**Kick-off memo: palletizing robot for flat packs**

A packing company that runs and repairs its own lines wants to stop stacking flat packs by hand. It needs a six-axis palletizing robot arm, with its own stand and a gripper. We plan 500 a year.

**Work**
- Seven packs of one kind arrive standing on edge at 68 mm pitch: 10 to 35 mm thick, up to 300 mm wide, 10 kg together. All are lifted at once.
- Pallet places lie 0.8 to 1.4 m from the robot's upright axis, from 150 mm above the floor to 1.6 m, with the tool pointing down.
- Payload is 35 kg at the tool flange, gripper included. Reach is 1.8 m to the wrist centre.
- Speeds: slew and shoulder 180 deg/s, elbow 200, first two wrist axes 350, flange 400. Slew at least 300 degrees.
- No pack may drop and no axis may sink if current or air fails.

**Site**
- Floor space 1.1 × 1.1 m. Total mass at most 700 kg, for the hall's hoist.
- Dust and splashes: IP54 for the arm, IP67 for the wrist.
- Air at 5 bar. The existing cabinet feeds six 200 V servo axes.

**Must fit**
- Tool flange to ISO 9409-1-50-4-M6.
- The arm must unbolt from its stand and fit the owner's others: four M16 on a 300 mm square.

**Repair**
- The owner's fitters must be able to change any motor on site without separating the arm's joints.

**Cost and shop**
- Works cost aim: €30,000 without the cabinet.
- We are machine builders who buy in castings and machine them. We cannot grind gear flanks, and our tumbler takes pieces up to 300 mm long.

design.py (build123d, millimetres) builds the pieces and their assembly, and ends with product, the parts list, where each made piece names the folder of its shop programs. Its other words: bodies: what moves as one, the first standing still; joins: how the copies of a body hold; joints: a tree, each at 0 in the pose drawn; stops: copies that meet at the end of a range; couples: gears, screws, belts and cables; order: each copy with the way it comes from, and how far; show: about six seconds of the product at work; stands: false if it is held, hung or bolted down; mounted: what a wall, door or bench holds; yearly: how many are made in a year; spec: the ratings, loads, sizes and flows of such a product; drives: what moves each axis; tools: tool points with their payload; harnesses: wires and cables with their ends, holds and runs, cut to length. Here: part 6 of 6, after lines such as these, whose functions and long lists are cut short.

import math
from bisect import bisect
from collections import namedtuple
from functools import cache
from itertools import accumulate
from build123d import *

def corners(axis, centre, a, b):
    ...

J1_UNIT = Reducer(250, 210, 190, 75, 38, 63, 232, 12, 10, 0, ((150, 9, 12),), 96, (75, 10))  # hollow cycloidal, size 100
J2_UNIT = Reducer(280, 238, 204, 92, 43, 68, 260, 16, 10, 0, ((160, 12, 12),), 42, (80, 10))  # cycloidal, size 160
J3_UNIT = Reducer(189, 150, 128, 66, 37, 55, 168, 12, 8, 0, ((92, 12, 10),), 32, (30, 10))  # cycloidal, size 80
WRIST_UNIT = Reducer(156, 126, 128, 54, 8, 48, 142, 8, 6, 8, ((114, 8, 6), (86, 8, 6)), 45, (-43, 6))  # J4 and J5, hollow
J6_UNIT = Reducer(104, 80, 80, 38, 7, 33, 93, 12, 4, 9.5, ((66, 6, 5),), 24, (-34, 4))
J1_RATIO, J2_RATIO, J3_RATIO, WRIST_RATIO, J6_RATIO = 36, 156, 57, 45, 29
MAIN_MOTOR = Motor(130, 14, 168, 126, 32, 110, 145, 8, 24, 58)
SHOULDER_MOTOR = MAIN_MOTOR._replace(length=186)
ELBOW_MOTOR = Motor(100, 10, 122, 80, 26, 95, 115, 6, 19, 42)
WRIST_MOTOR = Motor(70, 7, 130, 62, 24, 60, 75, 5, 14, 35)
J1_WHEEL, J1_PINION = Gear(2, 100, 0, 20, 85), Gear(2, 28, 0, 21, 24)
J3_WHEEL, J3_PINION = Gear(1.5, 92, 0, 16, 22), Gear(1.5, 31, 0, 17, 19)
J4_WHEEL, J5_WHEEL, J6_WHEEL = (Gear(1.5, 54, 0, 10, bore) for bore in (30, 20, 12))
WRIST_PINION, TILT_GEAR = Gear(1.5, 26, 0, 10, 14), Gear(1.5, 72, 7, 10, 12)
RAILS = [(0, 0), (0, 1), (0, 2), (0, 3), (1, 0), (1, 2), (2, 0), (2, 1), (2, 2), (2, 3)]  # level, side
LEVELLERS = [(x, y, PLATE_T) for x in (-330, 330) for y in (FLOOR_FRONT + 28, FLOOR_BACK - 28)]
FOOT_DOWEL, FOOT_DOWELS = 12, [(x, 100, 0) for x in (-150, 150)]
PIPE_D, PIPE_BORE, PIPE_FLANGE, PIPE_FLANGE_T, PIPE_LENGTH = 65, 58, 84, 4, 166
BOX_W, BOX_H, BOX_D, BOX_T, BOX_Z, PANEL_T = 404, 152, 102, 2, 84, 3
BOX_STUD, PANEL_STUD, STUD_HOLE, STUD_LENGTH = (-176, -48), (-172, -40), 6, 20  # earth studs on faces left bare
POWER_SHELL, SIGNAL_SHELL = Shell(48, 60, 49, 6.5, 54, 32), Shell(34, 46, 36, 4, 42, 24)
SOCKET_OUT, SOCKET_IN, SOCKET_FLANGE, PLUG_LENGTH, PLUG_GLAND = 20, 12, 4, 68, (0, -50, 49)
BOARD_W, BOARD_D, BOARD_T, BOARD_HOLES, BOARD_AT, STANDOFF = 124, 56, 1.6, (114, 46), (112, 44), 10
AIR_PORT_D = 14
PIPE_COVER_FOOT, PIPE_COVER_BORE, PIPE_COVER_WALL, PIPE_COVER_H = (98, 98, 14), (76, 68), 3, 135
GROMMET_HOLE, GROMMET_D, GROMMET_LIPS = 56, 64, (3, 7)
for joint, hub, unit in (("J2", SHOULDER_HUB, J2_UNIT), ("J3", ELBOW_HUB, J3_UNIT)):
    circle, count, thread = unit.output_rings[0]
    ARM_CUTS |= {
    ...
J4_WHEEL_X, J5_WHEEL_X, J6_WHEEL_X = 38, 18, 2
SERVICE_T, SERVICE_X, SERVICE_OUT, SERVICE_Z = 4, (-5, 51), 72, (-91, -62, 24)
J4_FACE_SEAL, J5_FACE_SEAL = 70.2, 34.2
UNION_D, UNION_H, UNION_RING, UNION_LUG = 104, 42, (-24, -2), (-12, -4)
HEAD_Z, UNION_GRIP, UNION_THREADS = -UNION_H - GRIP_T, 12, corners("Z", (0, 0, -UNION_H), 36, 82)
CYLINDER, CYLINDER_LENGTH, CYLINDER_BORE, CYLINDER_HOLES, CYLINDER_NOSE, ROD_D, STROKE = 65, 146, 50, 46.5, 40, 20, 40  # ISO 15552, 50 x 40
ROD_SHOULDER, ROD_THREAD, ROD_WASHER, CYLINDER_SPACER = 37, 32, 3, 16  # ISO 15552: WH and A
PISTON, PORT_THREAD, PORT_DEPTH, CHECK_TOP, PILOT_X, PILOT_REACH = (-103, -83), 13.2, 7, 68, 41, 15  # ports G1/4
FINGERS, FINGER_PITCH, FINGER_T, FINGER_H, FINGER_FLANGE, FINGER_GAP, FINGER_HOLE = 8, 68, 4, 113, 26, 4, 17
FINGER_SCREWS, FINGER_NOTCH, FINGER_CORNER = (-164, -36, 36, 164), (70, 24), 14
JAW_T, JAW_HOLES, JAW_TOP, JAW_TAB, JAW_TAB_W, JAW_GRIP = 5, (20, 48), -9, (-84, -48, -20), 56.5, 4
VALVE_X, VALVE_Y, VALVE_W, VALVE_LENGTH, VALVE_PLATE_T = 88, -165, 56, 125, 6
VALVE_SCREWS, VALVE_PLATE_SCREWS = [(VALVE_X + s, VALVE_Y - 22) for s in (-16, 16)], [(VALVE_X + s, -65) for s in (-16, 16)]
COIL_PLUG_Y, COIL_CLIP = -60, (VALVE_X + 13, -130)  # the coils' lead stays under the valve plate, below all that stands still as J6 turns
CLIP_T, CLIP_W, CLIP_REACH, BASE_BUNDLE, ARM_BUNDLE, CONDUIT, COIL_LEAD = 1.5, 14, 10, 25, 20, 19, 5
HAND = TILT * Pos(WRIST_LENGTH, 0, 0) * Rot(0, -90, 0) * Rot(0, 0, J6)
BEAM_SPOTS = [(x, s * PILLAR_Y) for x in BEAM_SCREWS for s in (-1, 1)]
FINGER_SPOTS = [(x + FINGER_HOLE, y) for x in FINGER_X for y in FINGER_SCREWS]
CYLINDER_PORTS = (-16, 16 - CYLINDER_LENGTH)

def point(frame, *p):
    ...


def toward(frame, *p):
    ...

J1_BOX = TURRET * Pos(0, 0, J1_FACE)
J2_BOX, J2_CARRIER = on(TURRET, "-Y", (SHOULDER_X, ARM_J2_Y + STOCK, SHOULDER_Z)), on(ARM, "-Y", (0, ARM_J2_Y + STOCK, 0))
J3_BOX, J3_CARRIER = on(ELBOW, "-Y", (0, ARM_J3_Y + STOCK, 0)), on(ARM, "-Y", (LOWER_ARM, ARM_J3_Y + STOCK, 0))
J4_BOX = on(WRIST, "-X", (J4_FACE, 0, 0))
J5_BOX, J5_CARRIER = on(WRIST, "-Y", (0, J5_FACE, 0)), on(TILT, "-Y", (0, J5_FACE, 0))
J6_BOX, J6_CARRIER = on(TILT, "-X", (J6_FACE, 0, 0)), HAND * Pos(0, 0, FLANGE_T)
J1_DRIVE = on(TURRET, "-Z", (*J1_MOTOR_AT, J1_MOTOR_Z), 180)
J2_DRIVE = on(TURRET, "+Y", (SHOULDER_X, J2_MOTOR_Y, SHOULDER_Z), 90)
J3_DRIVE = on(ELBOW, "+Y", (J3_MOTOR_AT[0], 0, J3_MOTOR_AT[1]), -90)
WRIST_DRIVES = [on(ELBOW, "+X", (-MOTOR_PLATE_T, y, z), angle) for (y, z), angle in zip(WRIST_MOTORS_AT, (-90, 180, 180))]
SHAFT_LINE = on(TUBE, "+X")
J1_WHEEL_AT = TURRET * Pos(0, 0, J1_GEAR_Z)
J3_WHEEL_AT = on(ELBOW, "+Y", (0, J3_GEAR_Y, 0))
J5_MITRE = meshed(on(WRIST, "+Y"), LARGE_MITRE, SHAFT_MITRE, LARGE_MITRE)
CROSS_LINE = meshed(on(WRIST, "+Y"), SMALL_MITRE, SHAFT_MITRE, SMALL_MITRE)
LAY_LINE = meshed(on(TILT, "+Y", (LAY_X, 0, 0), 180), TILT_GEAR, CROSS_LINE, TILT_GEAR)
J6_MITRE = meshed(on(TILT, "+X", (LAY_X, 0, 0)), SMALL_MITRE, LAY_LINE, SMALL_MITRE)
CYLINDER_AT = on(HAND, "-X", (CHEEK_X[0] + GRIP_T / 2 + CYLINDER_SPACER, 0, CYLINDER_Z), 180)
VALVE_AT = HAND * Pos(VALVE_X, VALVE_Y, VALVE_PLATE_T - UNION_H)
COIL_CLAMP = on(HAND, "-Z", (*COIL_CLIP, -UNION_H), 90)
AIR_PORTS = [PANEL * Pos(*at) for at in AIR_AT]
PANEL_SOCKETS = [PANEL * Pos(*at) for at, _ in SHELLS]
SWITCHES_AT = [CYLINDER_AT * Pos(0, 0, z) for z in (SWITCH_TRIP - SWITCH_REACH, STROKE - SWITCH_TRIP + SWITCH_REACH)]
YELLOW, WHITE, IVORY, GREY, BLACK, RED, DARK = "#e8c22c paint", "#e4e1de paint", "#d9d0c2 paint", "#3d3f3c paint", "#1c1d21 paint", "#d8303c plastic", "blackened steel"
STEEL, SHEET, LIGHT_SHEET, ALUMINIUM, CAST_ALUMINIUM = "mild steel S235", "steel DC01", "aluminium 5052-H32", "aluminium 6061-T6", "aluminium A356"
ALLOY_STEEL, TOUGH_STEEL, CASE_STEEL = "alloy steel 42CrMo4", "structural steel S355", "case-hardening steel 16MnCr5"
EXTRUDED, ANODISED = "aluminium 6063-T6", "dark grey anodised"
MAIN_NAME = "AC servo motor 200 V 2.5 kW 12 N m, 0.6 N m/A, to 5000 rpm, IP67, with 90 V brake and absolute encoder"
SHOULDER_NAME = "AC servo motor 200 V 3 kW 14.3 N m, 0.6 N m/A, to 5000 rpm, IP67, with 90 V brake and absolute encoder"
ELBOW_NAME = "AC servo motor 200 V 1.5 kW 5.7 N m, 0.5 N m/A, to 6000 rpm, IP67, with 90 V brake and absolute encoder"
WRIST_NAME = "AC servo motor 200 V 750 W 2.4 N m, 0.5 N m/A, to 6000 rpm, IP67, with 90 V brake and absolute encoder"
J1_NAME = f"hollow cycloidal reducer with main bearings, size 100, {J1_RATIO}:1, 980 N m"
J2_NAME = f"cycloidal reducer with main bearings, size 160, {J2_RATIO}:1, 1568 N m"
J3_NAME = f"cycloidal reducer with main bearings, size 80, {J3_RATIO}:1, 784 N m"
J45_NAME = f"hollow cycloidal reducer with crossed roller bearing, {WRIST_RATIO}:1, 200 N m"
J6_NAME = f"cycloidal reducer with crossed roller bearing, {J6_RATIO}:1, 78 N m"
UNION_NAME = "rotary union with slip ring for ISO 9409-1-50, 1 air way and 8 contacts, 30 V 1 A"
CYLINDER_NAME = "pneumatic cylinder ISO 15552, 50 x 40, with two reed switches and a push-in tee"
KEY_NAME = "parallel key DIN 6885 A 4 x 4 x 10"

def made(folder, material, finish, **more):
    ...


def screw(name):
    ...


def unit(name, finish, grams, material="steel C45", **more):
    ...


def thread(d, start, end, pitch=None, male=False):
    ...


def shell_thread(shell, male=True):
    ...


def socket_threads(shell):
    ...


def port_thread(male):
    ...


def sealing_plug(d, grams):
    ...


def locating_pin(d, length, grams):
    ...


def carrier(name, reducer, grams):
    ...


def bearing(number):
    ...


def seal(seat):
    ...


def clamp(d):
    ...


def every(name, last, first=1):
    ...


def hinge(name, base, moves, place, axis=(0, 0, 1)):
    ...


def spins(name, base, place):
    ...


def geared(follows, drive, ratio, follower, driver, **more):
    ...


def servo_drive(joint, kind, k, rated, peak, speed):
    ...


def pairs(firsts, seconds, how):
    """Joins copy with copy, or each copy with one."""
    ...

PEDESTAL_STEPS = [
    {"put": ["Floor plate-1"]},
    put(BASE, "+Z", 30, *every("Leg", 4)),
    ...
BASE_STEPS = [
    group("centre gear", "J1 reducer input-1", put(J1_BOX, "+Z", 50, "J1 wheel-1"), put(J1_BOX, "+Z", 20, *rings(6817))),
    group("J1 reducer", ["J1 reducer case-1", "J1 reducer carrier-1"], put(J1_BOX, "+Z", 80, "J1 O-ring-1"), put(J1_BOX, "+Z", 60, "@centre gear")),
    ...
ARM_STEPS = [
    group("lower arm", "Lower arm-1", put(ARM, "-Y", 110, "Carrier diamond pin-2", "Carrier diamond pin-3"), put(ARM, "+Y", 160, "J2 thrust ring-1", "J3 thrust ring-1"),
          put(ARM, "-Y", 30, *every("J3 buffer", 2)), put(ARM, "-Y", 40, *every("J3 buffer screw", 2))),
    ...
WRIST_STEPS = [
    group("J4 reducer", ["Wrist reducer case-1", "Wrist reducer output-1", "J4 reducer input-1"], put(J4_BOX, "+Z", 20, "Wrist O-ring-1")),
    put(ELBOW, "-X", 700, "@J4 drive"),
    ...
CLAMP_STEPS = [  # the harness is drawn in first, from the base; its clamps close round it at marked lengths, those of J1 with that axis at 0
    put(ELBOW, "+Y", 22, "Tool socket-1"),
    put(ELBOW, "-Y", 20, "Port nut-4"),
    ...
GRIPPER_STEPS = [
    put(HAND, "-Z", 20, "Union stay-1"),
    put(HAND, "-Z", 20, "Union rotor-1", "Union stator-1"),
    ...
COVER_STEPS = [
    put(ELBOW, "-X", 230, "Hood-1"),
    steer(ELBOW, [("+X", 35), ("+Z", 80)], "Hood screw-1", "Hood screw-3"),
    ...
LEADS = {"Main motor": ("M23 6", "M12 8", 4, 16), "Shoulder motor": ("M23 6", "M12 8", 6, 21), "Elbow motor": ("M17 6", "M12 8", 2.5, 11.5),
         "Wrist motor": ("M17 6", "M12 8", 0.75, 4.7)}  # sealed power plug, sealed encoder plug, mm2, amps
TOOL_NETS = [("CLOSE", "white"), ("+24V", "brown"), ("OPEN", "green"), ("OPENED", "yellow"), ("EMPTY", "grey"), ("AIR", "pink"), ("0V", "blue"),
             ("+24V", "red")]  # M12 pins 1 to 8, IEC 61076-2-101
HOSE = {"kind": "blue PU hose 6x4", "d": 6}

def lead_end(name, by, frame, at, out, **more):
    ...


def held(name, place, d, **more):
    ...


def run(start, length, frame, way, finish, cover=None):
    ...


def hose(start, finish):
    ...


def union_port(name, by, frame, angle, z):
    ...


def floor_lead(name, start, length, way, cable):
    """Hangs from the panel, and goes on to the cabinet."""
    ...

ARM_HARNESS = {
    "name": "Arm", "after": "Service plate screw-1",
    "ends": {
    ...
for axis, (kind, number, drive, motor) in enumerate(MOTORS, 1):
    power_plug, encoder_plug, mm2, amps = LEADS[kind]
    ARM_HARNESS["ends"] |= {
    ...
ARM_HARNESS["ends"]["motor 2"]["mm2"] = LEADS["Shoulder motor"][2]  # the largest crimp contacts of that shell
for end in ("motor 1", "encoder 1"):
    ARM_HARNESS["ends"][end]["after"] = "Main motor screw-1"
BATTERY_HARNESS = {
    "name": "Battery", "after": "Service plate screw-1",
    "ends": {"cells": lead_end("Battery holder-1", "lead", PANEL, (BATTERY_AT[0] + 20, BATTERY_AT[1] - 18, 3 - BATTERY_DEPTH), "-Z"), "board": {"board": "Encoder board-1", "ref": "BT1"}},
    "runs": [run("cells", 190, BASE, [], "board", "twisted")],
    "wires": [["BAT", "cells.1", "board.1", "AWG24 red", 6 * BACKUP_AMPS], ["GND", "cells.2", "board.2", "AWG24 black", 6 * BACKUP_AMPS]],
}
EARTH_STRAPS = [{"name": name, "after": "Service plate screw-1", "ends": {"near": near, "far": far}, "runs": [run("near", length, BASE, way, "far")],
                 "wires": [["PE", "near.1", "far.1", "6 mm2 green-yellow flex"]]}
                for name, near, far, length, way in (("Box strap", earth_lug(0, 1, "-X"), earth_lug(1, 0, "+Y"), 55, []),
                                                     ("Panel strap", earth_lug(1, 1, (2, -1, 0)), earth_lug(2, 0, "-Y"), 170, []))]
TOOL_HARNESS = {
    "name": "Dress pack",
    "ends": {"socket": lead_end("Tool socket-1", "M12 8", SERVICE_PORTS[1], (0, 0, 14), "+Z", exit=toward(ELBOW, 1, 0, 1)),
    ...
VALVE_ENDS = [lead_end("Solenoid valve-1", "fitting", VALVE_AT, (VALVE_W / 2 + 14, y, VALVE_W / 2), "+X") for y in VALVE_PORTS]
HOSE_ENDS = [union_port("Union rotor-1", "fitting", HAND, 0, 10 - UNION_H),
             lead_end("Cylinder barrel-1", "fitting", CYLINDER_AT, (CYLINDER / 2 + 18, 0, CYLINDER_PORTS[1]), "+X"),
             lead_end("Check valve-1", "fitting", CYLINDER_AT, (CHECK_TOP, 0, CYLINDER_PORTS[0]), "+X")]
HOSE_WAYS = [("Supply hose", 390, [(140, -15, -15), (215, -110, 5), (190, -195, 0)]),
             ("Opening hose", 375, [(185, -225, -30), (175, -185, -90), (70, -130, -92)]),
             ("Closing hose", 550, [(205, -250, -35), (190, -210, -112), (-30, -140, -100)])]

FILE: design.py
GRIPPER_HARNESSES = [{"name": name, "ends": {"valve": a, "port": b}, "runs": [run("valve", length, HAND, way[::-1] if k == 0 else way, "port")], "cables": [hose("valve", "port")]}
                     for k, ((name, length, way), a, b) in enumerate(zip(HOSE_WAYS, VALVE_ENDS, HOSE_ENDS))]
GRIPPER_HARNESSES.append({
    "name": "Pilot hose",
    "ends": {"tee": lead_end("Cylinder barrel-1", "fitting", CYLINDER_AT, (PILOT_X, 0, CYLINDER_PORTS[1] + PILOT_REACH), "+Z"),
             "pilot": lead_end("Check valve-1", "fitting", CYLINDER_AT, (PILOT_X, 0, CYLINDER_PORTS[0] - PILOT_REACH), "-Z")},
    "runs": [run("tee", 90, HAND, [], "pilot")], "cables": [hose("tee", "pilot") | {"kind": "black PU hose 4x2.5", "d": 4}]})

GRIPPER_HARNESSES.append({
    "name": "Gripper",
    "ends": {"slip ring": union_port("Union rotor-1", "M8 8", HAND, -80, 10 - UNION_H),
             "coil": lead_end("Solenoid valve-1", "M8 5", VALVE_AT, (0, COIL_PLUG_Y, 0), "-Z", exit=toward(HAND, 0, 1, 0), keyed="pins and sockets"),
             **{name: lead_end(f"Cylinder switch-{k + 1}", "lead", SWITCHES_AT[k], (CYLINDER / 2 + 4, 14, -86), "+X") for k, name in enumerate(("empty", "opened"))}},
    "holds": {"plate": held("Coil lead clamp-1", COIL_CLAMP, COIL_LEAD)},
    "runs": [run("slip ring", 110, HAND, [(45, -102, -48)], "plate", "sleeve"), run("plate", 95, HAND, [], "coil", "sleeve"),
             run("slip ring", 155, HAND, [(14, -118, -55), (2, -90, -82)], "empty", "sleeve"),
             run("slip ring", 175, HAND, [(0, -122, -52), (-36, -90, -80)], "opened", "sleeve")],
    "wires": [[net, f"slip ring.{pin}", end, f"0.25 mm2 {colour}", 0.1]
              for pin, end in ((2, "coil.1"), (3, "coil.2"), (7, "coil.3"), (1, "coil.4"), (6, "coil.5"), (8, "empty.1"), (5, "empty.2"), (8, "opened.1"), (4, "opened.2"))
              for net, colour in [TOOL_NETS[pin - 1]]]})
FLOOR_LEADS = [
    floor_lead("Power lead", lead_end("Power socket-1", "M40 37", PANEL_SOCKETS[0], PLUG_GLAND, "-Y", drawn="Power plug-1"), 1400,
               [(-100, -385, 830), (-20, -385, 500), (90, -372, 190), (260, -348, 60), (460, -340, 70)], {"kind": "robot power cable", "d": 23, "amps": LEADS["Shoulder motor"][3]}),
    floor_lead("Signal lead", lead_end("Signal socket-1", "M40 26", PANEL_SOCKETS[1], PLUG_GLAND, "-Y", drawn="Cable plug-1"), 1310,
               [(-60, -375, 800), (10, -365, 500), (110, -360, 215), (270, -358, 95), (460, -352, 110)], {"kind": "robot signal cable", "d": 13, "amps": 1.2}),
    floor_lead("Air line", lead_end("Air port-1", "fitting", AIR_PORTS[0], (0, 0, 14), "+Z"), 1900,
               [(115, -385, 1185), (190, -375, 1010), (290, -355, 820), (355, -290, 660), (358, -60, 330), (358, 300, 50), (358, 590, 26)], HOSE)]

product = {
    "name": "Six-axis handling robot on a pedestal, with comb gripper",
    "yearly": 500,
    "pieces": {
        "Floor plate": made("floor_plate", STEEL, IVORY, threads=[thread(16, (x, y, z), (x, y, 0)) for x, y, z in LEVELLERS]),
        "Leg": made("leg", STEEL, WHITE),
        "Leg cap": made("leg_cap", STEEL, WHITE),
        "Leg shim": made("leg_shim", "galvanised steel DX51D", "zinc steel"),
        "Rail": made("rail", STEEL, WHITE),
        "Post": made("post", STEEL, WHITE),
        "Brace": made("brace", STEEL, WHITE),
        "Half brace": made("half_brace", STEEL, WHITE),
        "Top plate": made("top_plate", STEEL, WHITE),
        "Top plate screw": screw("ISO4762 M12x30"),
        "Anchor stud": unit("bonded anchor M16, as it stands out of the floor", DARK, 75, threads=[thread(16, (0, 0, 48), (0, 0, 0), male=True)]),
        "Anchor washer": screw("ISO7089 M16"),
        "Anchor nut": screw("ISO4032 M16"),
        "Levelling screw": screw("ISO4017 M16x60"),
        "Levelling nut": screw("ISO4032 M16"),
        "Base": made("base", "cast iron", GREY),
        "Foot bolt": screw("ISO4762 M16x40"),
        "Foot dowel": {"bought": "ISO2338 12x24"},
        "Foot diamond pin": locating_pin(FOOT_DOWEL, 2 * FOOT_DOWEL, 16),
        "Stop block": made("stop_block", ALLOY_STEEL, DARK),
        "Stop block screw": screw("ISO4762 M12x35"),
        "Cable pipe": made("cable_pipe", "steel C45", DARK),
        "Pipe liner": made("pipe_liner", "acetal (POM)", "black plastic"),
        "Pipe O-ring": seal(PIPE_D),
        "Box gasket": made("box_gasket", "rubber NBR", "black rubber"),
        "Connector box": made("connector_box", SHEET, GREY),
        "Box screw": screw("ISO4762 M6x12"),
        "Earth stud": screw("ISO4026 M6x25"),
        "Earth nut": {"bought": "ISO4032 M6", "finish": "zinc steel"},
        "Bonding stud": {"bought": f"STUD M6x{STUD_LENGTH}"},
        "Harness anchor": made("harness_anchor", STEEL, "zinc steel"),
        "Harness anchor screw": screw("ISO4762 M6x16"),
        "Panel gasket": made("panel_gasket", "rubber NBR", "black rubber"),
        "Panel spacer": unit("hexagon spacer M5 x 100", "zinc steel", 50, threads=[thread(5, (0, 0, 0), (0, 0, 15)), thread(5, (0, 0, BOX_D - BOX_T),
            (0, 0, BOX_D - 17))]),
        "Spacer screw": screw("ISO4762 M5x12"),
        "Board standoff": {"bought": f"STANDOFF M3x{STANDOFF}"},
        "Encoder board": made("encoder_board", "FR4", "green plastic"),
        "Board screw": screw("ISO4762 M3x8"),
        "Connector panel": made("connector_panel", SHEET, GREY),
        "Panel screw": screw("ISO7380 M5x12"),
        "Power socket": unit("sealed rear-mounting flange socket M48, 500 V, crimp contacts: 9 of 40 A to 6 mm2 and 28 of 16 A to 2.5 mm2", "zinc", 210, "zinc",
            threads=socket_threads(POWER_SHELL)),
        "Signal socket": unit("sealed rear-mounting flange socket M34, 26 crimp contacts, 250 V 5 A", "zinc", 100, "zinc", threads=socket_threads(SIGNAL_SHELL)),
        "User socket": unit("blank flange shell M34 with cap, for the user's options", "zinc", 110, "zinc"),
        "Socket screw": screw("ISO4762 M3x6"),
        "Harness socket screw": screw("ISO4762 M3x8"),
        "Power plug": unit("round cable plug M48 with coupling ring and gland", "zinc", 330, "zinc", threads=shell_thread(POWER_SHELL, False)),
        "Cable plug": unit("round cable plug M34 with coupling ring and gland", "zinc", 180, "zinc", threads=shell_thread(SIGNAL_SHELL, False)),
        "Air port": unit("push-in bulkhead union M14 x 1", "nickel", 25, "brass C360", threads=[thread(AIR_PORT_D, (0, 0, 0), (0, 0, -13), 1, True)]),
        "Air plug": unit("push-in blanking plug 6, for the spare air port", "black plastic", 1, "POM"),
        "Tool socket": unit("rear-mounting M12 panel socket, 8 pins, 30 V 2 A", "nickel", 25, "brass C360", threads=[thread(AIR_PORT_D, (0, 0, -SERVICE_T), (0, 0, 14), 1, True)]),
        "Port nut": unit("panel nut M14 x 1", "nickel", 5, "brass C360", threads=[thread(AIR_PORT_D, (0, 0, 4), (0, 0, 0), 1)]),
        "Battery holder": unit("panel battery holder for 4 AA cells, with leads", "black plastic", 45, "ABS"),
        "Cell": {"bought": "CELL AA"},
        "Battery lid": unit("lid for the panel battery holder", "black plastic", 25, "ABS"),
        "Battery screw": screw("ISO7380 M3x12"),
        "J1 reducer carrier": carrier(J1_NAME, J1_UNIT, 10000),
        "J1 carrier screw": screw("ISO4762 M12x40"),
        "Carrier diamond pin": locating_pin(10, 20, 9.5),
        "J1 reducer case": unit(J1_NAME, DARK, 8000),
        "J1 reducer input": unit(J1_NAME, "steel", 1500),
        "J1 O-ring": seal(J1_UNIT.pilot),
        "J1 case screw": screw("ISO4762 M10x45"),
        "J1 wheel": made("j1_wheel", ALLOY_STEEL, "steel"),
        "Bearing 6817 inner": bearing(6817),
        "Bearing 6817 outer": bearing(6817),
        "Turret": made("turret", CAST_ALUMINIUM, YELLOW),
        "J1 lip seal": unit("shaft seal DIN 3760 A 65 x 85 x 10", "black rubber", 35, "rubber NBR"),
        "Pipe cover": made("pipe_cover", "PA6 V0", "#e8c22c plastic"),
        "Pipe cover screw": screw("ISO7380 M5x12"),
        "Pipe grommet": unit(f"split cable grommet, for a hole of {GROMMET_HOLE} in a wall of {PIPE_COVER_WALL}, bore {BASE_BUNDLE}", "black rubber", 28, "rubber NBR"),
        "Stop dog": made("stop_dog", TOUGH_STEEL, "zinc steel"),
        "Stop dog screw": screw("ISO4026 M8x12"),
        "Cable guard": made("cable_guard", STEEL, YELLOW),
        "Guard screw": screw("ISO4762 M6x16"),
        "Saddle screw": screw("ISO4762 M8x10"),
        "Lifting eye cap": unit("ribbed blanking plug 50", "black plastic", 14, "LDPE"),
        "Main motor stator": unit(MAIN_NAME, BLACK, 6600),
        "Main motor rotor": unit(MAIN_NAME, "steel", 2700),
        "Main motor brake": unit(MAIN_NAME, "zinc steel", 1300),
        "Main motor encoder": unit(MAIN_NAME, RED, 400, "PBT-GF30"),
        "Main motor O-ring": seal(MAIN_MOTOR.pilot),
        "Shoulder motor stator": unit(SHOULDER_NAME, BLACK, 7600),
        "Shoulder motor rotor": unit(SHOULDER_NAME, "steel", 3100),
        "Shoulder motor brake": unit(SHOULDER_NAME, "zinc steel", 1400),
        "Shoulder motor encoder": unit(SHOULDER_NAME, RED, 400, "PBT-GF30"),
        "Shoulder motor O-ring": seal(SHOULDER_MOTOR.pilot),
        "Main motor screw": screw("ISO4762 M8x30"),
        "J1 pinion": made("j1_pinion", ALLOY_STEEL, "steel"),
        "J2 reducer case": unit(J2_NAME, DARK, 10000),
        "J2 reducer carrier": carrier(J2_NAME, J2_UNIT, 14500),
        "J2 reducer input": unit(J2_NAME, "steel", 600),
        "J2 O-ring": seal(J2_UNIT.pilot),
        "J2 case screw": screw("ISO4762 M10x45"),
        "J2 buffer": made("j2_buffer", EXTRUDED, "aluminium"),
        "J2 buffer screw": screw("ISO4762 M6x16"),
        "Cable bracket": made("cable_bracket", STEEL, YELLOW),
        "Bracket screw": screw("ISO4762 M8x16"),
        "Lower arm": made("lower_arm", CAST_ALUMINIUM, YELLOW),
        "J2 thrust ring": made("j2_thrust_ring", TOUGH_STEEL, DARK),
        "J2 carrier screw": screw("ISO4762 M12x45"),
        "Shoulder cover": made("shoulder_cover", LIGHT_SHEET, YELLOW),
        "Elbow hub cover": made("elbow_hub_cover", LIGHT_SHEET, YELLOW),
        "Hub cover screw": screw("ISO4762 M5x12"),
        "Arm plug": unit("ribbed blanking plug 32", "black plastic", 4, "LDPE"),
        "J3 buffer": made("j3_buffer", EXTRUDED, "aluminium"),
        "J3 buffer screw": screw("ISO4762 M5x12"),
        "J3 reducer carrier": carrier(J3_NAME, J3_UNIT, 5000),
        "J3 thrust ring": made("j3_thrust_ring", TOUGH_STEEL, DARK),
        "J3 carrier screw": screw("ISO4762 M10x40"),
        "J3 reducer case": unit(J3_NAME, DARK, 3550),
        "J3 reducer input": unit(J3_NAME, "steel", 350),
        "J3 O-ring": seal(J3_UNIT.pilot),
        "J3 case screw": screw("ISO4762 M8x35"),
        "J3 wheel": made("j3_wheel", ALLOY_STEEL, "steel"),
        "Elbow housing": made("elbow_housing", CAST_ALUMINIUM, YELLOW),
        "Elbow motor stator": unit(ELBOW_NAME, BLACK, 3000),
        "Elbow motor rotor": unit(ELBOW_NAME, "steel", 1200),
        "Elbow motor brake": unit(ELBOW_NAME, "zinc steel", 650),
        "Elbow motor encoder": unit(ELBOW_NAME, RED, 150, "PBT-GF30"),
        "Elbow motor O-ring": seal(ELBOW_MOTOR.pilot),
        "Elbow motor screw": screw("ISO4762 M6x20"),
        "J3 pinion": made("j3_pinion", ALLOY_STEEL, "steel"),
        "Gear set screw": screw("ISO4026 M6x8"),
        "Grease plug": sealing_plug(10, 9),
        "Vent plug": sealing_plug(6, 2.5),
        "Bearing 6806 inner": bearing(6806),
        "Bearing 6806 outer": bearing(6806),
        "Elbow lip seal": unit("shaft seal DIN 3760 A 30 x 40 x 7", "black rubber", 7, "rubber NBR"),
        "J4 shaft": made("j4_shaft", ALLOY_STEEL, "steel"),
        "Shaft lip seal": unit("narrow shaft seal G 20 x 26 x 4", "black rubber", 2, "rubber NBR"),
        "J4 wheel": made("j4_wheel", ALLOY_STEEL, "steel"),
        "Bearing 6804 inner": bearing(6804),
        "Bearing 6804 outer": bearing(6804),
        "Wave spring": unit("bearing preload wave spring 26 x 31.5, 3 high when free, 100 N at 1.5", "steel", 1.5, "spring steel"),
        "J5 shaft": made("j5_shaft", ALLOY_STEEL, "steel"),
        "J5 wheel": made("j5_wheel", ALLOY_STEEL, "steel"),
        "J6 shaft": made("j6_shaft", ALLOY_STEEL, "steel"),
        "Guide ring": unit("PTFE guide strip, 8 wide, cut to length", "white plastic", 0.6, "PTFE", flexible=True),
        "Circlip": unit("circlip DIN 471 12 x 1", DARK, 0.5, "spring steel", flexible=True),
        "J6 wheel": made("j6_wheel", ALLOY_STEEL, "steel"),
        "Bearing 6901 inner": bearing(6901),
        "Bearing 6901 outer": bearing(6901),
        "Wheel key": unit(KEY_NAME, "steel", 1),
        "Front key": unit(KEY_NAME, "steel", 1),
        "Motor plate": made("motor_plate", ALUMINIUM, "aluminium"),
        "Plate dowel": {"bought": "ISO2338 6x16"},
        "Plate diamond pin": locating_pin(6, 16, 2.7),
        "Motor plate screw": screw("ISO4762 M6x20"),
        "Wrist motor stator": unit(WRIST_NAME, BLACK, 1800),
        "Wrist motor rotor": unit(WRIST_NAME, "steel", 640),
        "Wrist motor brake": unit(WRIST_NAME, "zinc steel", 400),
        "Wrist motor encoder": unit(WRIST_NAME, RED, 80, "PBT-GF30"),
        "Wrist motor O-ring": seal(WRIST_MOTOR.pilot),
        "Wrist motor screw": screw("ISO4762 M5x16"),
        "J4 pinion": made("j4_pinion", ALLOY_STEEL, "steel"),
        "Wrist pinion": made("wrist_pinion", ALLOY_STEEL, "steel"),
        "Pinion set screw": screw("ISO4026 M4x6"),
        "Hood": made("hood", CAST_ALUMINIUM, YELLOW),
        "Hood screw": screw("ISO4762 M6x30"),
        "Chin screw": screw("ISO4762 M6x20"),
        "Service plate": made("service_plate", STEEL, YELLOW),
        "Service plate screw": screw("ISO4762 M6x12"),
        "Forearm": made("forearm", CAST_ALUMINIUM, YELLOW),
        "Forearm screw": screw("ISO4762 M8x25"),
        "Equipment screw": screw("ISO4762 M8x10"),
        "Wrist reducer case": unit(J45_NAME, DARK, 2550),
        "Wrist reducer output": carrier(J45_NAME, WRIST_UNIT, 1950),
        "J4 reducer input": unit(J45_NAME, "steel", 340),
        "J5 reducer input": unit(J45_NAME, "steel", 350),
        "Seal carrier": made("seal_carrier", ALUMINIUM, "aluminium"),
        "J4 lip seal": unit("shaft seal DIN 3760 A 30 x 40 x 7", "black rubber", 7, "rubber NBR"),
        "Wrist dowel": {"bought": "ISO2338 6x12"},
        "Wrist O-ring": seal(WRIST_UNIT.pilot),
        "J4 case screw": screw("ISO4762 M6x45"),
        "Wrist housing": made("wrist_housing", CAST_ALUMINIUM, YELLOW),
        "J4 face O-ring": seal(J4_FACE_SEAL),
        "J4 output screw": screw("ISO4762 M6x25"),
        "Bearing sleeve": made("bearing_sleeve", ALUMINIUM, "aluminium"),
        "Wrist lip seal": unit("shaft seal DIN 3760 A 20 x 40 x 7", "black rubber", 9, "rubber NBR"),
        "Bearing 6004 inner": bearing(6004),
        "Bearing 6004 outer": bearing(6004),
        "Large mitre": made("large_mitre", CASE_STEEL, "steel"),
        "Large mitre screw": screw("ISO4026 M4x6"),
        "Small mitre": made("small_mitre", CASE_STEEL, "steel"),
        "Small mitre screw": screw("ISO4026 M4x6"),
        "Large shim": unit("shim ring 20 x 26, about 0.5 thick, chosen to set the mesh", "steel", 0.8),
        "Small shim": unit("shim ring 12 x 15, about 0.5 thick, chosen to set the mesh", "steel", 0.25),
        "J5 case screw": screw("ISO4762 M6x45"),
        "Wrist cover": made("wrist_cover", ALUMINIUM, YELLOW),
        "Wrist cover screw": screw("ISO4762 M5x12"),
        "Tilt body": made("tilt_body", CAST_ALUMINIUM, YELLOW),
        "J5 face O-ring": seal(J5_FACE_SEAL),
        "J5 bonded seal": unit("bonded seal washer M6, 6.7 x 11 x 1, steel ring with NBR lip", "zinc steel", 0.4),
        "J5 output screw": screw("ISO4762 M6x20"),
        "Cross shaft": made("cross_shaft", ALLOY_STEEL, "steel"),
        "Cross key": unit(KEY_NAME, "steel", 1),
        "Bearing 6001 inner": bearing(6001),
        "Bearing 6001 outer": bearing(6001),
        "Keeper washer": unit("washer ISO 7093 M4", "zinc steel", 0.8),
        "Keeper screw": screw("ISO7380 M4x6"),
        "Tilt gear": made("tilt_gear", ALLOY_STEEL, "steel"),
        "Gear washer": unit("washer ISO 7093 M5", "zinc steel", 1.5),
        "Gear screw": screw("ISO7380 M5x12"),
        "Tilt gasket": made("tilt_gasket", "rubber NBR", "black rubber"),
        "Tilt cover": made("tilt_cover", ALUMINIUM, YELLOW),
        "Tilt cover screw": screw("ISO4762 M4x14"),
        "J6 reducer case": unit(J6_NAME, DARK, 900),
        "J6 reducer output": carrier(J6_NAME, J6_UNIT, 650),
        "J6 reducer input": unit(J6_NAME, "steel", 100),
        "J6 O-ring": seal(J6_UNIT.pilot),
        "J6 case screw": screw("ISO4762 M4x25"),
        "Tool flange": made("tool_flange", "steel C45", DARK),
        "Flange screw": screw("ISO4762 M5x12"),
        "Flange dowel": {"bought": "ISO2338 4x8"},
        "Tool diamond pin": locating_pin(6, 12, 2),
        "Tool dowel": {"bought": "ISO2338 6x12"},
        "Union rotor": unit(UNION_NAME, "aluminium", 650, ALUMINIUM, threads=[thread(6, (x, y, z), (x, y, z + 15)) for x, y, z in UNION_THREADS]),
        "Union stator": unit(UNION_NAME, "aluminium", 300, ALUMINIUM),
        "Union stay": made("union_stay", ALUMINIUM, "aluminium"),
        "Stay screw": screw("ISO4762 M6x80"),
        "Head plate": made("head_plate", ALUMINIUM, ANODISED),
        "Tool screw": screw("ISO4762 M6x20"),
        "Gripper screw": screw("ISO4762 M6x25"),
        "Cylinder cheek": made("cylinder_cheek", ALUMINIUM, "aluminium"),
        "End cheek": made("end_cheek", ALUMINIUM, "aluminium"),
        "Head screw": screw("ISO4762 M6x25"),
        "Shelf plate": made("shelf_plate", ALUMINIUM, ANODISED),
        "Shelf screw": screw("ISO4762 M6x25"),
        "Pillar": made("pillar", ALUMINIUM, "aluminium"),
        "Pillar top screw": screw("ISO4762 M8x25"),
        "Pillar foot screw": screw("ISO4762 M8x40"),
        "Comb plate": made("comb_plate", ALUMINIUM, "aluminium"),
        "Comb beam": made("comb_beam", ALUMINIUM, "aluminium"),
        "Beam screw": screw("ISO4762 M6x20"),
        "Fixed finger": made("fixed_finger", LIGHT_SHEET, "aluminium"),
        "Finger nut": {"bought": "CLINCH M4", "finish": "zinc steel"},
        "Finger screw": screw("ISO4762 M4x14"),
        "Guide block": made("guide_block", ALUMINIUM, "aluminium"),
        "Block screw": screw("ISO4762 M6x16"),
        "Guide rod": made("guide_rod", "hardened shaft steel", "chrome"),
        "Rod set screw": screw("ISO4026 M6x8"),
        "Cylinder barrel": unit(CYLINDER_NAME, "dark grey paint", 950, ALUMINIUM, threads=[thread(8, (x, y, 0), (x, y, -16)) for x, y,
            _ in corners("Z", (0, 0, 0), CYLINDER_HOLES, CYLINDER_HOLES)] + [port_thread(False)]),
        "Check valve": unit("pilot-operated non-return valve G1/4, 10 bar, with swivel push-in fittings", "nickel", 45, ALUMINIUM, threads=[port_thread(True)]),
        "Cylinder switch": unit(CYLINDER_NAME, "black plastic", 10, "PA6"),
        "Piston rod": unit(CYLINDER_NAME, "chrome", 450, threads=[thread(16, (0, 0, ROD_SHOULDER + ROD_THREAD), (0, 0, ROD_SHOULDER), 1.5, True)]),
        "Cylinder spacer": unit("spacer sleeve 8.4 x 15 x 16", "aluminium", 5, ALUMINIUM),
        "Cylinder screw": screw("ISO4762 M8x40"),
        "Rod washer": unit("washer ISO 7093 M16", "zinc steel", 41),
        "Rod bush": made("rod_bush", "stainless steel 303", "stainless steel"),
        "Slide ring": unit("PTFE-faced thrust washer ISO 6525, 22 x 38 x 1.5", "dark grey plastic", 8),
        "Rod nut": screw("ISO4035 M16x1.5"),
        "Spine": made("spine", ALUMINIUM, "aluminium"),
        "Spine screw": screw("ISO4762 M6x30"),
        "Drive yoke": made("drive_yoke", ALUMINIUM, "aluminium"),
        "Idle yoke": made("idle_yoke", ALUMINIUM, "aluminium"),
        "Guide bush": unit("sintered bronze bush ISO 2795, 16 x 22 x 16", "bronze", 18, "sintered bronze"),
        "Jaw bar": made("jaw_bar", ALUMINIUM, "aluminium"),
        "Bar screw": screw("ISO4762 M6x20"),
        "Moving finger": made("moving_finger", LIGHT_SHEET, "aluminium"),
        "Jaw pad": made("jaw_pad", "foam", "grey foam"),
        "Jaw nut": {"bought": "CLINCH M6", "finish": "zinc steel"},
        "Jaw screw": {"bought": "ISO4762 M6x16", "finish": "stainless steel"},
        "Valve plate": made("valve_plate", ALUMINIUM, "aluminium"),
        "Valve plate screw": screw("ISO4762 M6x16"),
        "Solenoid valve": unit("5/2 double solenoid valve 24 V 2 W, detented, with regulator, pressure switch, silencers and push-in fittings", "aluminium", 520, ALUMINIUM,
            threads=[thread(6, (x - VALVE_X, y - VALVE_Y, 0), (x - VALVE_X, y - VALVE_Y, 12)) for x, y in VALVE_SCREWS]),
        "Valve screw": screw("ISO4762 M6x16"),
        "Coil lead clamp": clamp(COIL_LEAD),
        "Coil clamp screw": screw("ISO4762 M6x10"),
        "Base clamp": clamp(BASE_BUNDLE),
        "Arm clamp": clamp(ARM_BUNDLE),
        "Hood clamp": clamp(CONDUIT),
        "Conduit clamp": clamp(CONDUIT),
        "Clamp screw": screw("ISO4762 M6x12"),
        "Bracket clamp screw": screw("ISO4762 M6x10"),
        "Clamp post": made("clamp_post", ALUMINIUM, "aluminium"),
        "Post screw": screw("ISO4762 M6x80"),
        "Tilt clamp screw": screw("ISO4762 M6x20"),
    },
    "bodies": {
        "base": ["Floor plate-1", "Base-1"],
        "elbow": ["Air port-3", "Tool socket-1", "Port nut-3", "Port nut-4", "J3 reducer case-1", "J3 O-ring-1", *every("J3 case screw", 12), "Elbow housing-1",
            "Elbow motor stator-1", "Elbow motor brake-1", "Elbow motor encoder-1", "Elbow motor O-ring-1", *every("Elbow motor screw", 4), "Grease plug-5",
            "Grease plug-6", "Grease plug-7", "Grease plug-8", "Grease plug-10", "Grease plug-11", "Seal carrier-1", "J4 lip seal-1",
            "Bearing 6806 outer-1", "Elbow lip seal-1", "Motor plate-1", "Plate dowel-1", "Plate diamond pin-1", *every("Motor plate screw", 8),
            *every("Wrist motor stator", 3), *every("Wrist motor brake", 3), *every("Wrist motor encoder", 3), *every("Wrist motor O-ring", 3),
            *every("Wrist motor screw", 12), "Hood-1", *every("Hood screw", 3), "Chin screw-1", "Service plate-1", *every("Service plate screw", 2), "Forearm-1",
            *every("Forearm screw", 12), *every("Equipment screw", 3), "Wrist reducer case-1", "Wrist O-ring-1", *every("J4 case screw", 8), "Arm clamp-4",
            "Hood clamp-1", "Conduit clamp-1", "Clamp screw-4", "Clamp screw-5", "Clamp screw-6"],
        "turret": ["J1 reducer case-1", "J1 O-ring-1", *every("J1 case screw", 12), "Bearing 6817 outer-1", "Turret-1", "J1 lip seal-1", "Stop dog-1",
            "Stop dog screw-1", "Cable guard-1", *every("Guard screw", 2), *every("Saddle screw", 2), "Lifting eye cap-1", *every("J2 buffer", 2), *every("J2 buffer screw", 2),
            *[f"{kind} motor {part}-1" for kind in ("Main", "Shoulder") for part in ("stator", "brake", "encoder", "O-ring")],
            *every("Main motor screw", 8), "J2 reducer case-1", "J2 O-ring-1",
            *every("J2 case screw", 16), "Cable bracket-1", *every("Bracket screw", 2), "Grease plug-1", "Grease plug-2", "Grease plug-3", "Grease plug-4",
            "Base clamp-2", "Arm clamp-1", "Bracket clamp screw-1", "Clamp post-1", "Post screw-1", "Pipe cover-1", *every("Pipe cover screw", 4), "Pipe grommet-1"],
        "J1 input": ["J1 reducer input-1", "J1 wheel-1", "Bearing 6817 inner-1"],
        "J1 rotor": ["Main motor rotor-1", "J1 pinion-1", "Gear set screw-1"],
        "J2 rotor": ["Shoulder motor rotor-1", "J2 reducer input-1"],
        "lower arm": ["J2 reducer carrier-1", "Lower arm-1", *every("J2 carrier screw", 12), "Shoulder cover-1", "Elbow hub cover-1", *every("Hub cover screw", 14),
            *every("Arm plug", 2), "J3 reducer carrier-1", *every("J3 carrier screw", 12), "Arm clamp-2", "Arm clamp-3", "Clamp screw-2", "Clamp screw-3",
            "J2 thrust ring-1", "J3 thrust ring-1", "Carrier diamond pin-2", "Carrier diamond pin-3", *every("J3 buffer", 2), *every("J3 buffer screw", 2)],
        "J3 input": ["J3 reducer input-1", "J3 wheel-1", "Gear set screw-2"],
        "J3 rotor": ["Elbow motor rotor-1", "J3 pinion-1", "Gear set screw-3"],
        "wrist": ["Grease plug-9", "Vent plug-1", "Wrist reducer case-2", "Wrist reducer output-1", "Wrist O-ring-2", "Wrist O-ring-3", "Wrist housing-1",
            "J4 face O-ring-1", *every("J4 output screw", 8), "Bearing sleeve-1", "Wrist lip seal-1", "Bearing 6004 outer-1", *every("J5 case screw", 8),
            "Wrist cover-1", *every("Wrist cover screw", 5), "Conduit clamp-2", "Clamp screw-7", "Wrist dowel-1"],
        "tilt": [*every("Vent plug", 5, 2), "Bearing 6901 outer-4", "Wrist reducer output-2", "Tilt body-1", "J5 face O-ring-1", *every("J5 output screw", 8),
            *every("Bearing 6001 outer", 2), *every("Keeper washer", 4), *every("Keeper screw", 4), "Tilt gasket-1", "Tilt cover-1", *every("Tilt cover screw", 8),
            "J6 reducer case-1", "J6 O-ring-1", *every("J6 case screw", J6_UNIT.count), "Union stator-1", "Union stay-1", "Stay screw-1", "Conduit clamp-3",
            "Tilt clamp screw-1", "Wrist dowel-2", *every("J5 bonded seal", 8)],
        "J4 shaft": ["Bearing 6806 inner-1", "J4 shaft-1", "J4 wheel-1", "Bearing 6804 outer-1", "Wheel key-1", "Front key-1", "J4 reducer input-1", "Wave spring-1",
            "Shaft lip seal-1"],
        "J5 shaft": ["Bearing 6804 inner-1", "J5 shaft-1", "J5 wheel-1", "Bearing 6901 outer-1", "Bearing 6901 outer-2", "Wheel key-2", "Front key-2",
            "Bearing 6004 inner-1", "Large mitre-1", "Large mitre screw-1", "Large shim-1"],
        "J6 shaft": ["J6 shaft-1", *every("Guide ring", 2), "J6 wheel-1", "Bearing 6901 inner-1", "Bearing 6901 inner-2", "Wheel key-3", "Front key-3",
            "Small mitre-1", "Small mitre screw-1", "Small shim-1", "Circlip-1"],
        "cross shaft": ["Bearing 6901 inner-3", "Small mitre-2", "Small mitre screw-2", "Cross shaft-1", "Cross key-1", "Cross key-2",
            "Bearing 6001 inner-1", "Tilt gear-1", "Gear washer-1", "Gear screw-1", "Small shim-2"],
        "lay shaft": ["Bearing 6901 inner-4", "Small mitre-3", "Small mitre screw-3", "Cross shaft-2", "Cross key-3", "Cross key-4", "Bearing 6001 inner-2",
            "Tilt gear-2", "Gear washer-2", "Gear screw-2", "Small shim-3"],
        "J5 input": ["Bearing 6901 outer-3", "J5 reducer input-1", "Large mitre-2", "Large mitre screw-2"],
        "J4 rotor": ["Wrist motor rotor-1", "J4 pinion-1", "Pinion set screw-1"],
        "J5 rotor": ["Wrist motor rotor-2", "Wrist pinion-1", "Pinion set screw-2"],
        "J6 rotor": ["Wrist motor rotor-3", "Wrist pinion-2", "Pinion set screw-3"],
        "J6 input": ["Small mitre-4", "Small mitre screw-4", "J6 reducer input-1"],
        "hand": ["J6 reducer output-1", "Tool flange-1", *every("Flange screw", 6), "Tool diamond pin-1", "Tool dowel-1", "Union rotor-1", "Head plate-1", *every("Tool screw", 4),
            *every("Gripper screw", 4), "Cylinder cheek-1", "End cheek-1", *every("Head screw", 4), "Shelf plate-1", *every("Shelf screw", 4), *every("Pillar", 4),
            *every("Pillar top screw", 4), *every("Pillar foot screw", 4), "Comb plate-1", *every("Fixed finger", 8), *every("Finger nut", 32), *every("Finger screw", 32),
            *every("Guide block", 4), *every("Block screw", 8), *every("Guide rod", 2), *every("Rod set screw", 4), "Cylinder barrel-1", *every("Cylinder switch", 2),
            "Check valve-1", "Flange dowel-1", *every("Comb beam", 2), *every("Beam screw", len(BEAM_SPOTS)), "Coil lead clamp-1", "Coil clamp screw-1",
            *every("Cylinder spacer", 4), *every("Cylinder screw", 4), "Valve plate-1", *every("Valve plate screw", 2), "Solenoid valve-1", *every("Valve screw", 2)],
        "jaws": ["Piston rod-1", "Rod washer-1", "Rod bush-1", "Slide ring-1", "Rod nut-1", "Spine-1", *every("Spine screw", 3), "Drive yoke-1", "Idle yoke-1", *every("Guide bush", 4),
            *every("Jaw bar", 2), *every("Bar screw", 4), *every("Moving finger", 7), *every("Jaw pad", 7), *every("Jaw nut", 28), *every("Jaw screw", 28)],
    },
    "joints": [
        hinge("J1", "base", "turret", J1_BOX),
        hinge("J2", "turret", "lower arm", J2_BOX, (0, 0, -1)),
        hinge("J3", "lower arm", "elbow", J3_BOX, (0, 0, -1)),
        hinge("J4", "elbow", "wrist", J4_BOX, (0, 0, -1)),
        hinge("J5", "wrist", "tilt", J5_BOX, (0, 0, -1)),
        hinge("J6", "tilt", "hand", J6_BOX),
        {"name": "grip", "type": "slide", "on": "hand", "moves": "jaws", "at": point(CYLINDER_AT, 0, 0, 0), "axis": toward(HAND, -1, 0, 0), "range": [0, STROKE]},
        spins("J1 input", "turret", J1_WHEEL_AT),
        spins("J1 rotor", "turret", J1_DRIVE),
        spins("J2 rotor", "turret", J2_DRIVE),
        spins("J3 input", "elbow", J3_WHEEL_AT),
        spins("J3 rotor", "elbow", J3_DRIVE),
        *[spins(f"J{k} shaft", "elbow", SHAFT_LINE * Pos(0, 0, x)) for k, x in ((4, J4_WHEEL_X), (5, J5_WHEEL_X), (6, J6_WHEEL_X))],
        *[spins(f"J{k} rotor", "elbow", drive) for k, drive in zip((4, 5, 6), WRIST_DRIVES)],
        spins("J5 input", "wrist", J5_MITRE),
        spins("J6 input", "tilt", J6_MITRE),
        spins("lay shaft", "tilt", LAY_LINE),
        spins("cross shaft", "tilt", CROSS_LINE),
    ],

    "joins": [
        *pairs(every("Leg", 4), "Floor plate-1", "weld"),
        *pairs(every("Leg", 4), every("Leg cap", 4), "weld"),
        *[[f"Rail-{k + 1}", f"Leg-{(side + end) % 4 + 1}", "weld"] for k, (_, side) in enumerate(RAILS) for end in (0, 1)],
        *pairs(every("Post", 4) * 2, [f"Rail-{k}" for k in (1, 3, 5, 6, 5, 6, 7, 9)], "weld"),
        *pairs(["Leg-1", "Leg-3"], "Brace-1", "weld"),
        *pairs(every("Half brace", 2) * 2, ["Leg-2", "Leg-4", "Brace-1", "Brace-1"], "weld"),
        *pairs(every("Board standoff", 4), "Connector box-1", "press"),  # self-clinching
        *pairs(every("Bonding stud", 2), ["Connector box-1", "Connector panel-1"], "press"),
        *pairs(every("Finger nut", len(FINGER_SPOTS)), [finger for finger in every("Fixed finger", FINGERS) for _ in FINGER_SCREWS], "press"),
        *pairs(every("Jaw nut", 28), [finger for finger in every("Moving finger", 7) for _ in 2 * JAW_HOLES], "press"),
        *pairs(every("Jaw pad", 7), every("Moving finger", 7), "glue"),
        ["Pipe liner-1", "Cable pipe-1", "press"],
        ["Air plug-1", "Air port-2", "press"],  # the port's collet holds it
        # Bearings, lip seals and dowels are drawn at their nominal sizes; their grip comes from their tolerances and from k5 shafts
        *pairs(["Bearing 6817 outer-1", "J1 lip seal-1", "Lifting eye cap-1"], "Turret-1", "press"),
        *pairs(["Bearing 6817 inner-1", "Tool diamond pin-1", "Tool dowel-1"], ["J1 reducer input-1", "Tool flange-1", "Head plate-1"], "press"),
        *pairs(every("Arm plug", 2), "Lower arm-1", "press"),
        *pairs(["Foot dowel-1", "Foot diamond pin-1"], "Top plate-1", "press"),
        *pairs([*every("Carrier diamond pin", 3), *every("Wrist dowel", 2), "Flange dowel-1"],
               ["Base-1", "Lower arm-1", "Lower arm-1", "Wrist housing-1", "Tilt body-1", "Tool flange-1"], "press"),
        *pairs(["Forearm-1", "J4 lip seal-1"], "Seal carrier-1", "press"),
        *pairs(["Bearing 6806 outer-1", "Elbow lip seal-1", "Plate dowel-1", "Plate diamond pin-1"], "Elbow housing-1", "press"),
        *pairs(["J4 wheel-1", "Bearing 6806 inner-1", "Shaft lip seal-1"], "J4 shaft-1", "press"),
        *pairs(["J5 wheel-1", "Bearing 6804 inner-1", "Bearing 6004 inner-1"], "J5 shaft-1", "press"),
        *pairs(["J6 wheel-1", *every("Bearing 6901 inner", 2)], "J6 shaft-1", "press"),
        *pairs(every("Bearing 6901 outer", 4), ["J5 wheel-1", *every("Large mitre", 2), "Tilt body-1"], "press"),
        *pairs(["Wrist housing-1", "Bearing 6004 outer-1", "Wrist lip seal-1"], "Bearing sleeve-1", "press"),
        *pairs(every("Guide bush", 4), ["Drive yoke-1"] * 2 + ["Idle yoke-1"] * 2, "press"),
    ],
    "couples": [
        geared("J1 input", "J1", -J1_RATIO, "J1 reducer input-1", "J1 reducer carrier-1", unit=True),
        geared("J1 rotor", "J1 input", J1_WHEEL.teeth / J1_PINION.teeth, "J1 pinion-1", "J1 wheel-1"),
        geared("J2 rotor", "J2", J2_RATIO, "J2 reducer input-1", "J2 reducer carrier-1", unit=True),
        geared("J3 input", "J3", -J3_RATIO, "J3 reducer input-1", "J3 reducer carrier-1", unit=True),
        geared("J3 rotor", "J3 input", -J3_WHEEL.teeth / J3_PINION.teeth, "J3 pinion-1", "J3 wheel-1"),
        geared("J4 shaft", "J4", WRIST_RATIO, "J4 reducer input-1", "Wrist reducer output-1", unit=True),
        geared("J5 input", "J5", WRIST_RATIO, "J5 reducer input-1", "Wrist reducer output-2", unit=True),
        geared("J5 shaft", "J5 input", 1, "Large mitre-1", "Large mitre-2"),  # a differential: the shaft also turns once with each turn of J4
        geared("J6 input", "J6", -J6_RATIO, "J6 reducer input-1", "J6 reducer output-1", unit=True),
        geared("lay shaft", "J6 input", -1, "Small mitre-3", "Small mitre-4"),
        geared("cross shaft", "lay shaft", -1, "Tilt gear-1", "Tilt gear-2"),
        geared("J6 shaft", "cross shaft", 1, "Small mitre-1", "Small mitre-2"),  # and this one with each turn of J4 and of J5
        *[geared(f"J{k} rotor", f"J{k} shaft", -J4_WHEEL.teeth / WRIST_PINION.teeth, pinion, f"J{k} wheel-1")
          for k, pinion in zip((4, 5, 6), ["J4 pinion-1", *every("Wrist pinion", 2)])],
    ],
    # The controller limits J1 to J6; just beyond their ranges J1 meets its dog, and J2 and J3 their buffers
    "stops": [{"joint": "grip", "at": end, "between": ["Piston rod-1", "Cylinder barrel-1"]} for end in (0, STROKE)],
    "drives": [
        servo_drive("J1", "Main motor", 1, 980, 2450, 180),
        servo_drive("J2", "Shoulder motor", 1, 1568, 3900, 180),  # the reducer's mean load over its life; the motor holds 1,780 without end
        servo_drive("J3", "Elbow motor", 1, 770, 1960, 200),
        servo_drive("J4", "Wrist motor", 1, 175, 450, 350),
        servo_drive("J5", "Wrist motor", 2, 175, 450, 350) | {"with": "J4"},
        servo_drive("J6", "Wrist motor", 3, 60, 180, 400) | {"with": "J5"},  # and with J4
        {"joint": "grip", "by": ["Cylinder barrel-1", "Piston rod-1"], "rated": 820, "peak": 990, "speed": 200},  # closing, at 5 and 6 bar
    ],
    "tools": [{"on": "Tool flange-1", "at": point(HAND, 0, 0, 0), "payload_kg": 35}],  # the gripper's own 24 kg are a part of the 35
    "order": PEDESTAL_STEPS + BASE_STEPS + ARM_STEPS + WRIST_STEPS + CLAMP_STEPS + GRIPPER_STEPS + COVER_STEPS,
    "show": [
        {"move": {"J2": 62, "J3": -22, "J5": -40, "grip": STROKE}, "seconds": 1.2},
        {"move": {"grip": 6}, "seconds": 0.4},
        {"move": {"J2": 12, "J3": -22, "J5": 10}, "seconds": 0.8},
        {"move": {"J1": 185, "J4": 60, "J6": 90}, "seconds": 1.5},
        {"move": {"J2": 55, "J3": -28, "J4": 0, "J5": -27}, "seconds": 0.8},
        {"move": {"grip": STROKE}, "seconds": 0.4},
        {"move": {"J1": 0, "J2": 0, "J3": 0, "J5": 0, "J6": 0, "grip": 0}, "seconds": 1.6},
    ],
    "harnesses": [ARM_HARNESS, BATTERY_HARNESS, *EARTH_STRAPS, TOOL_HARNESS, *GRIPPER_HARNESSES, *FLOOR_LEADS],
    "stands": False,
    "mounted": ["Floor plate-1", *every("Anchor stud", 4)],  # the studs go on 125 into the concrete
    "spec": {"grams": 632000},
}
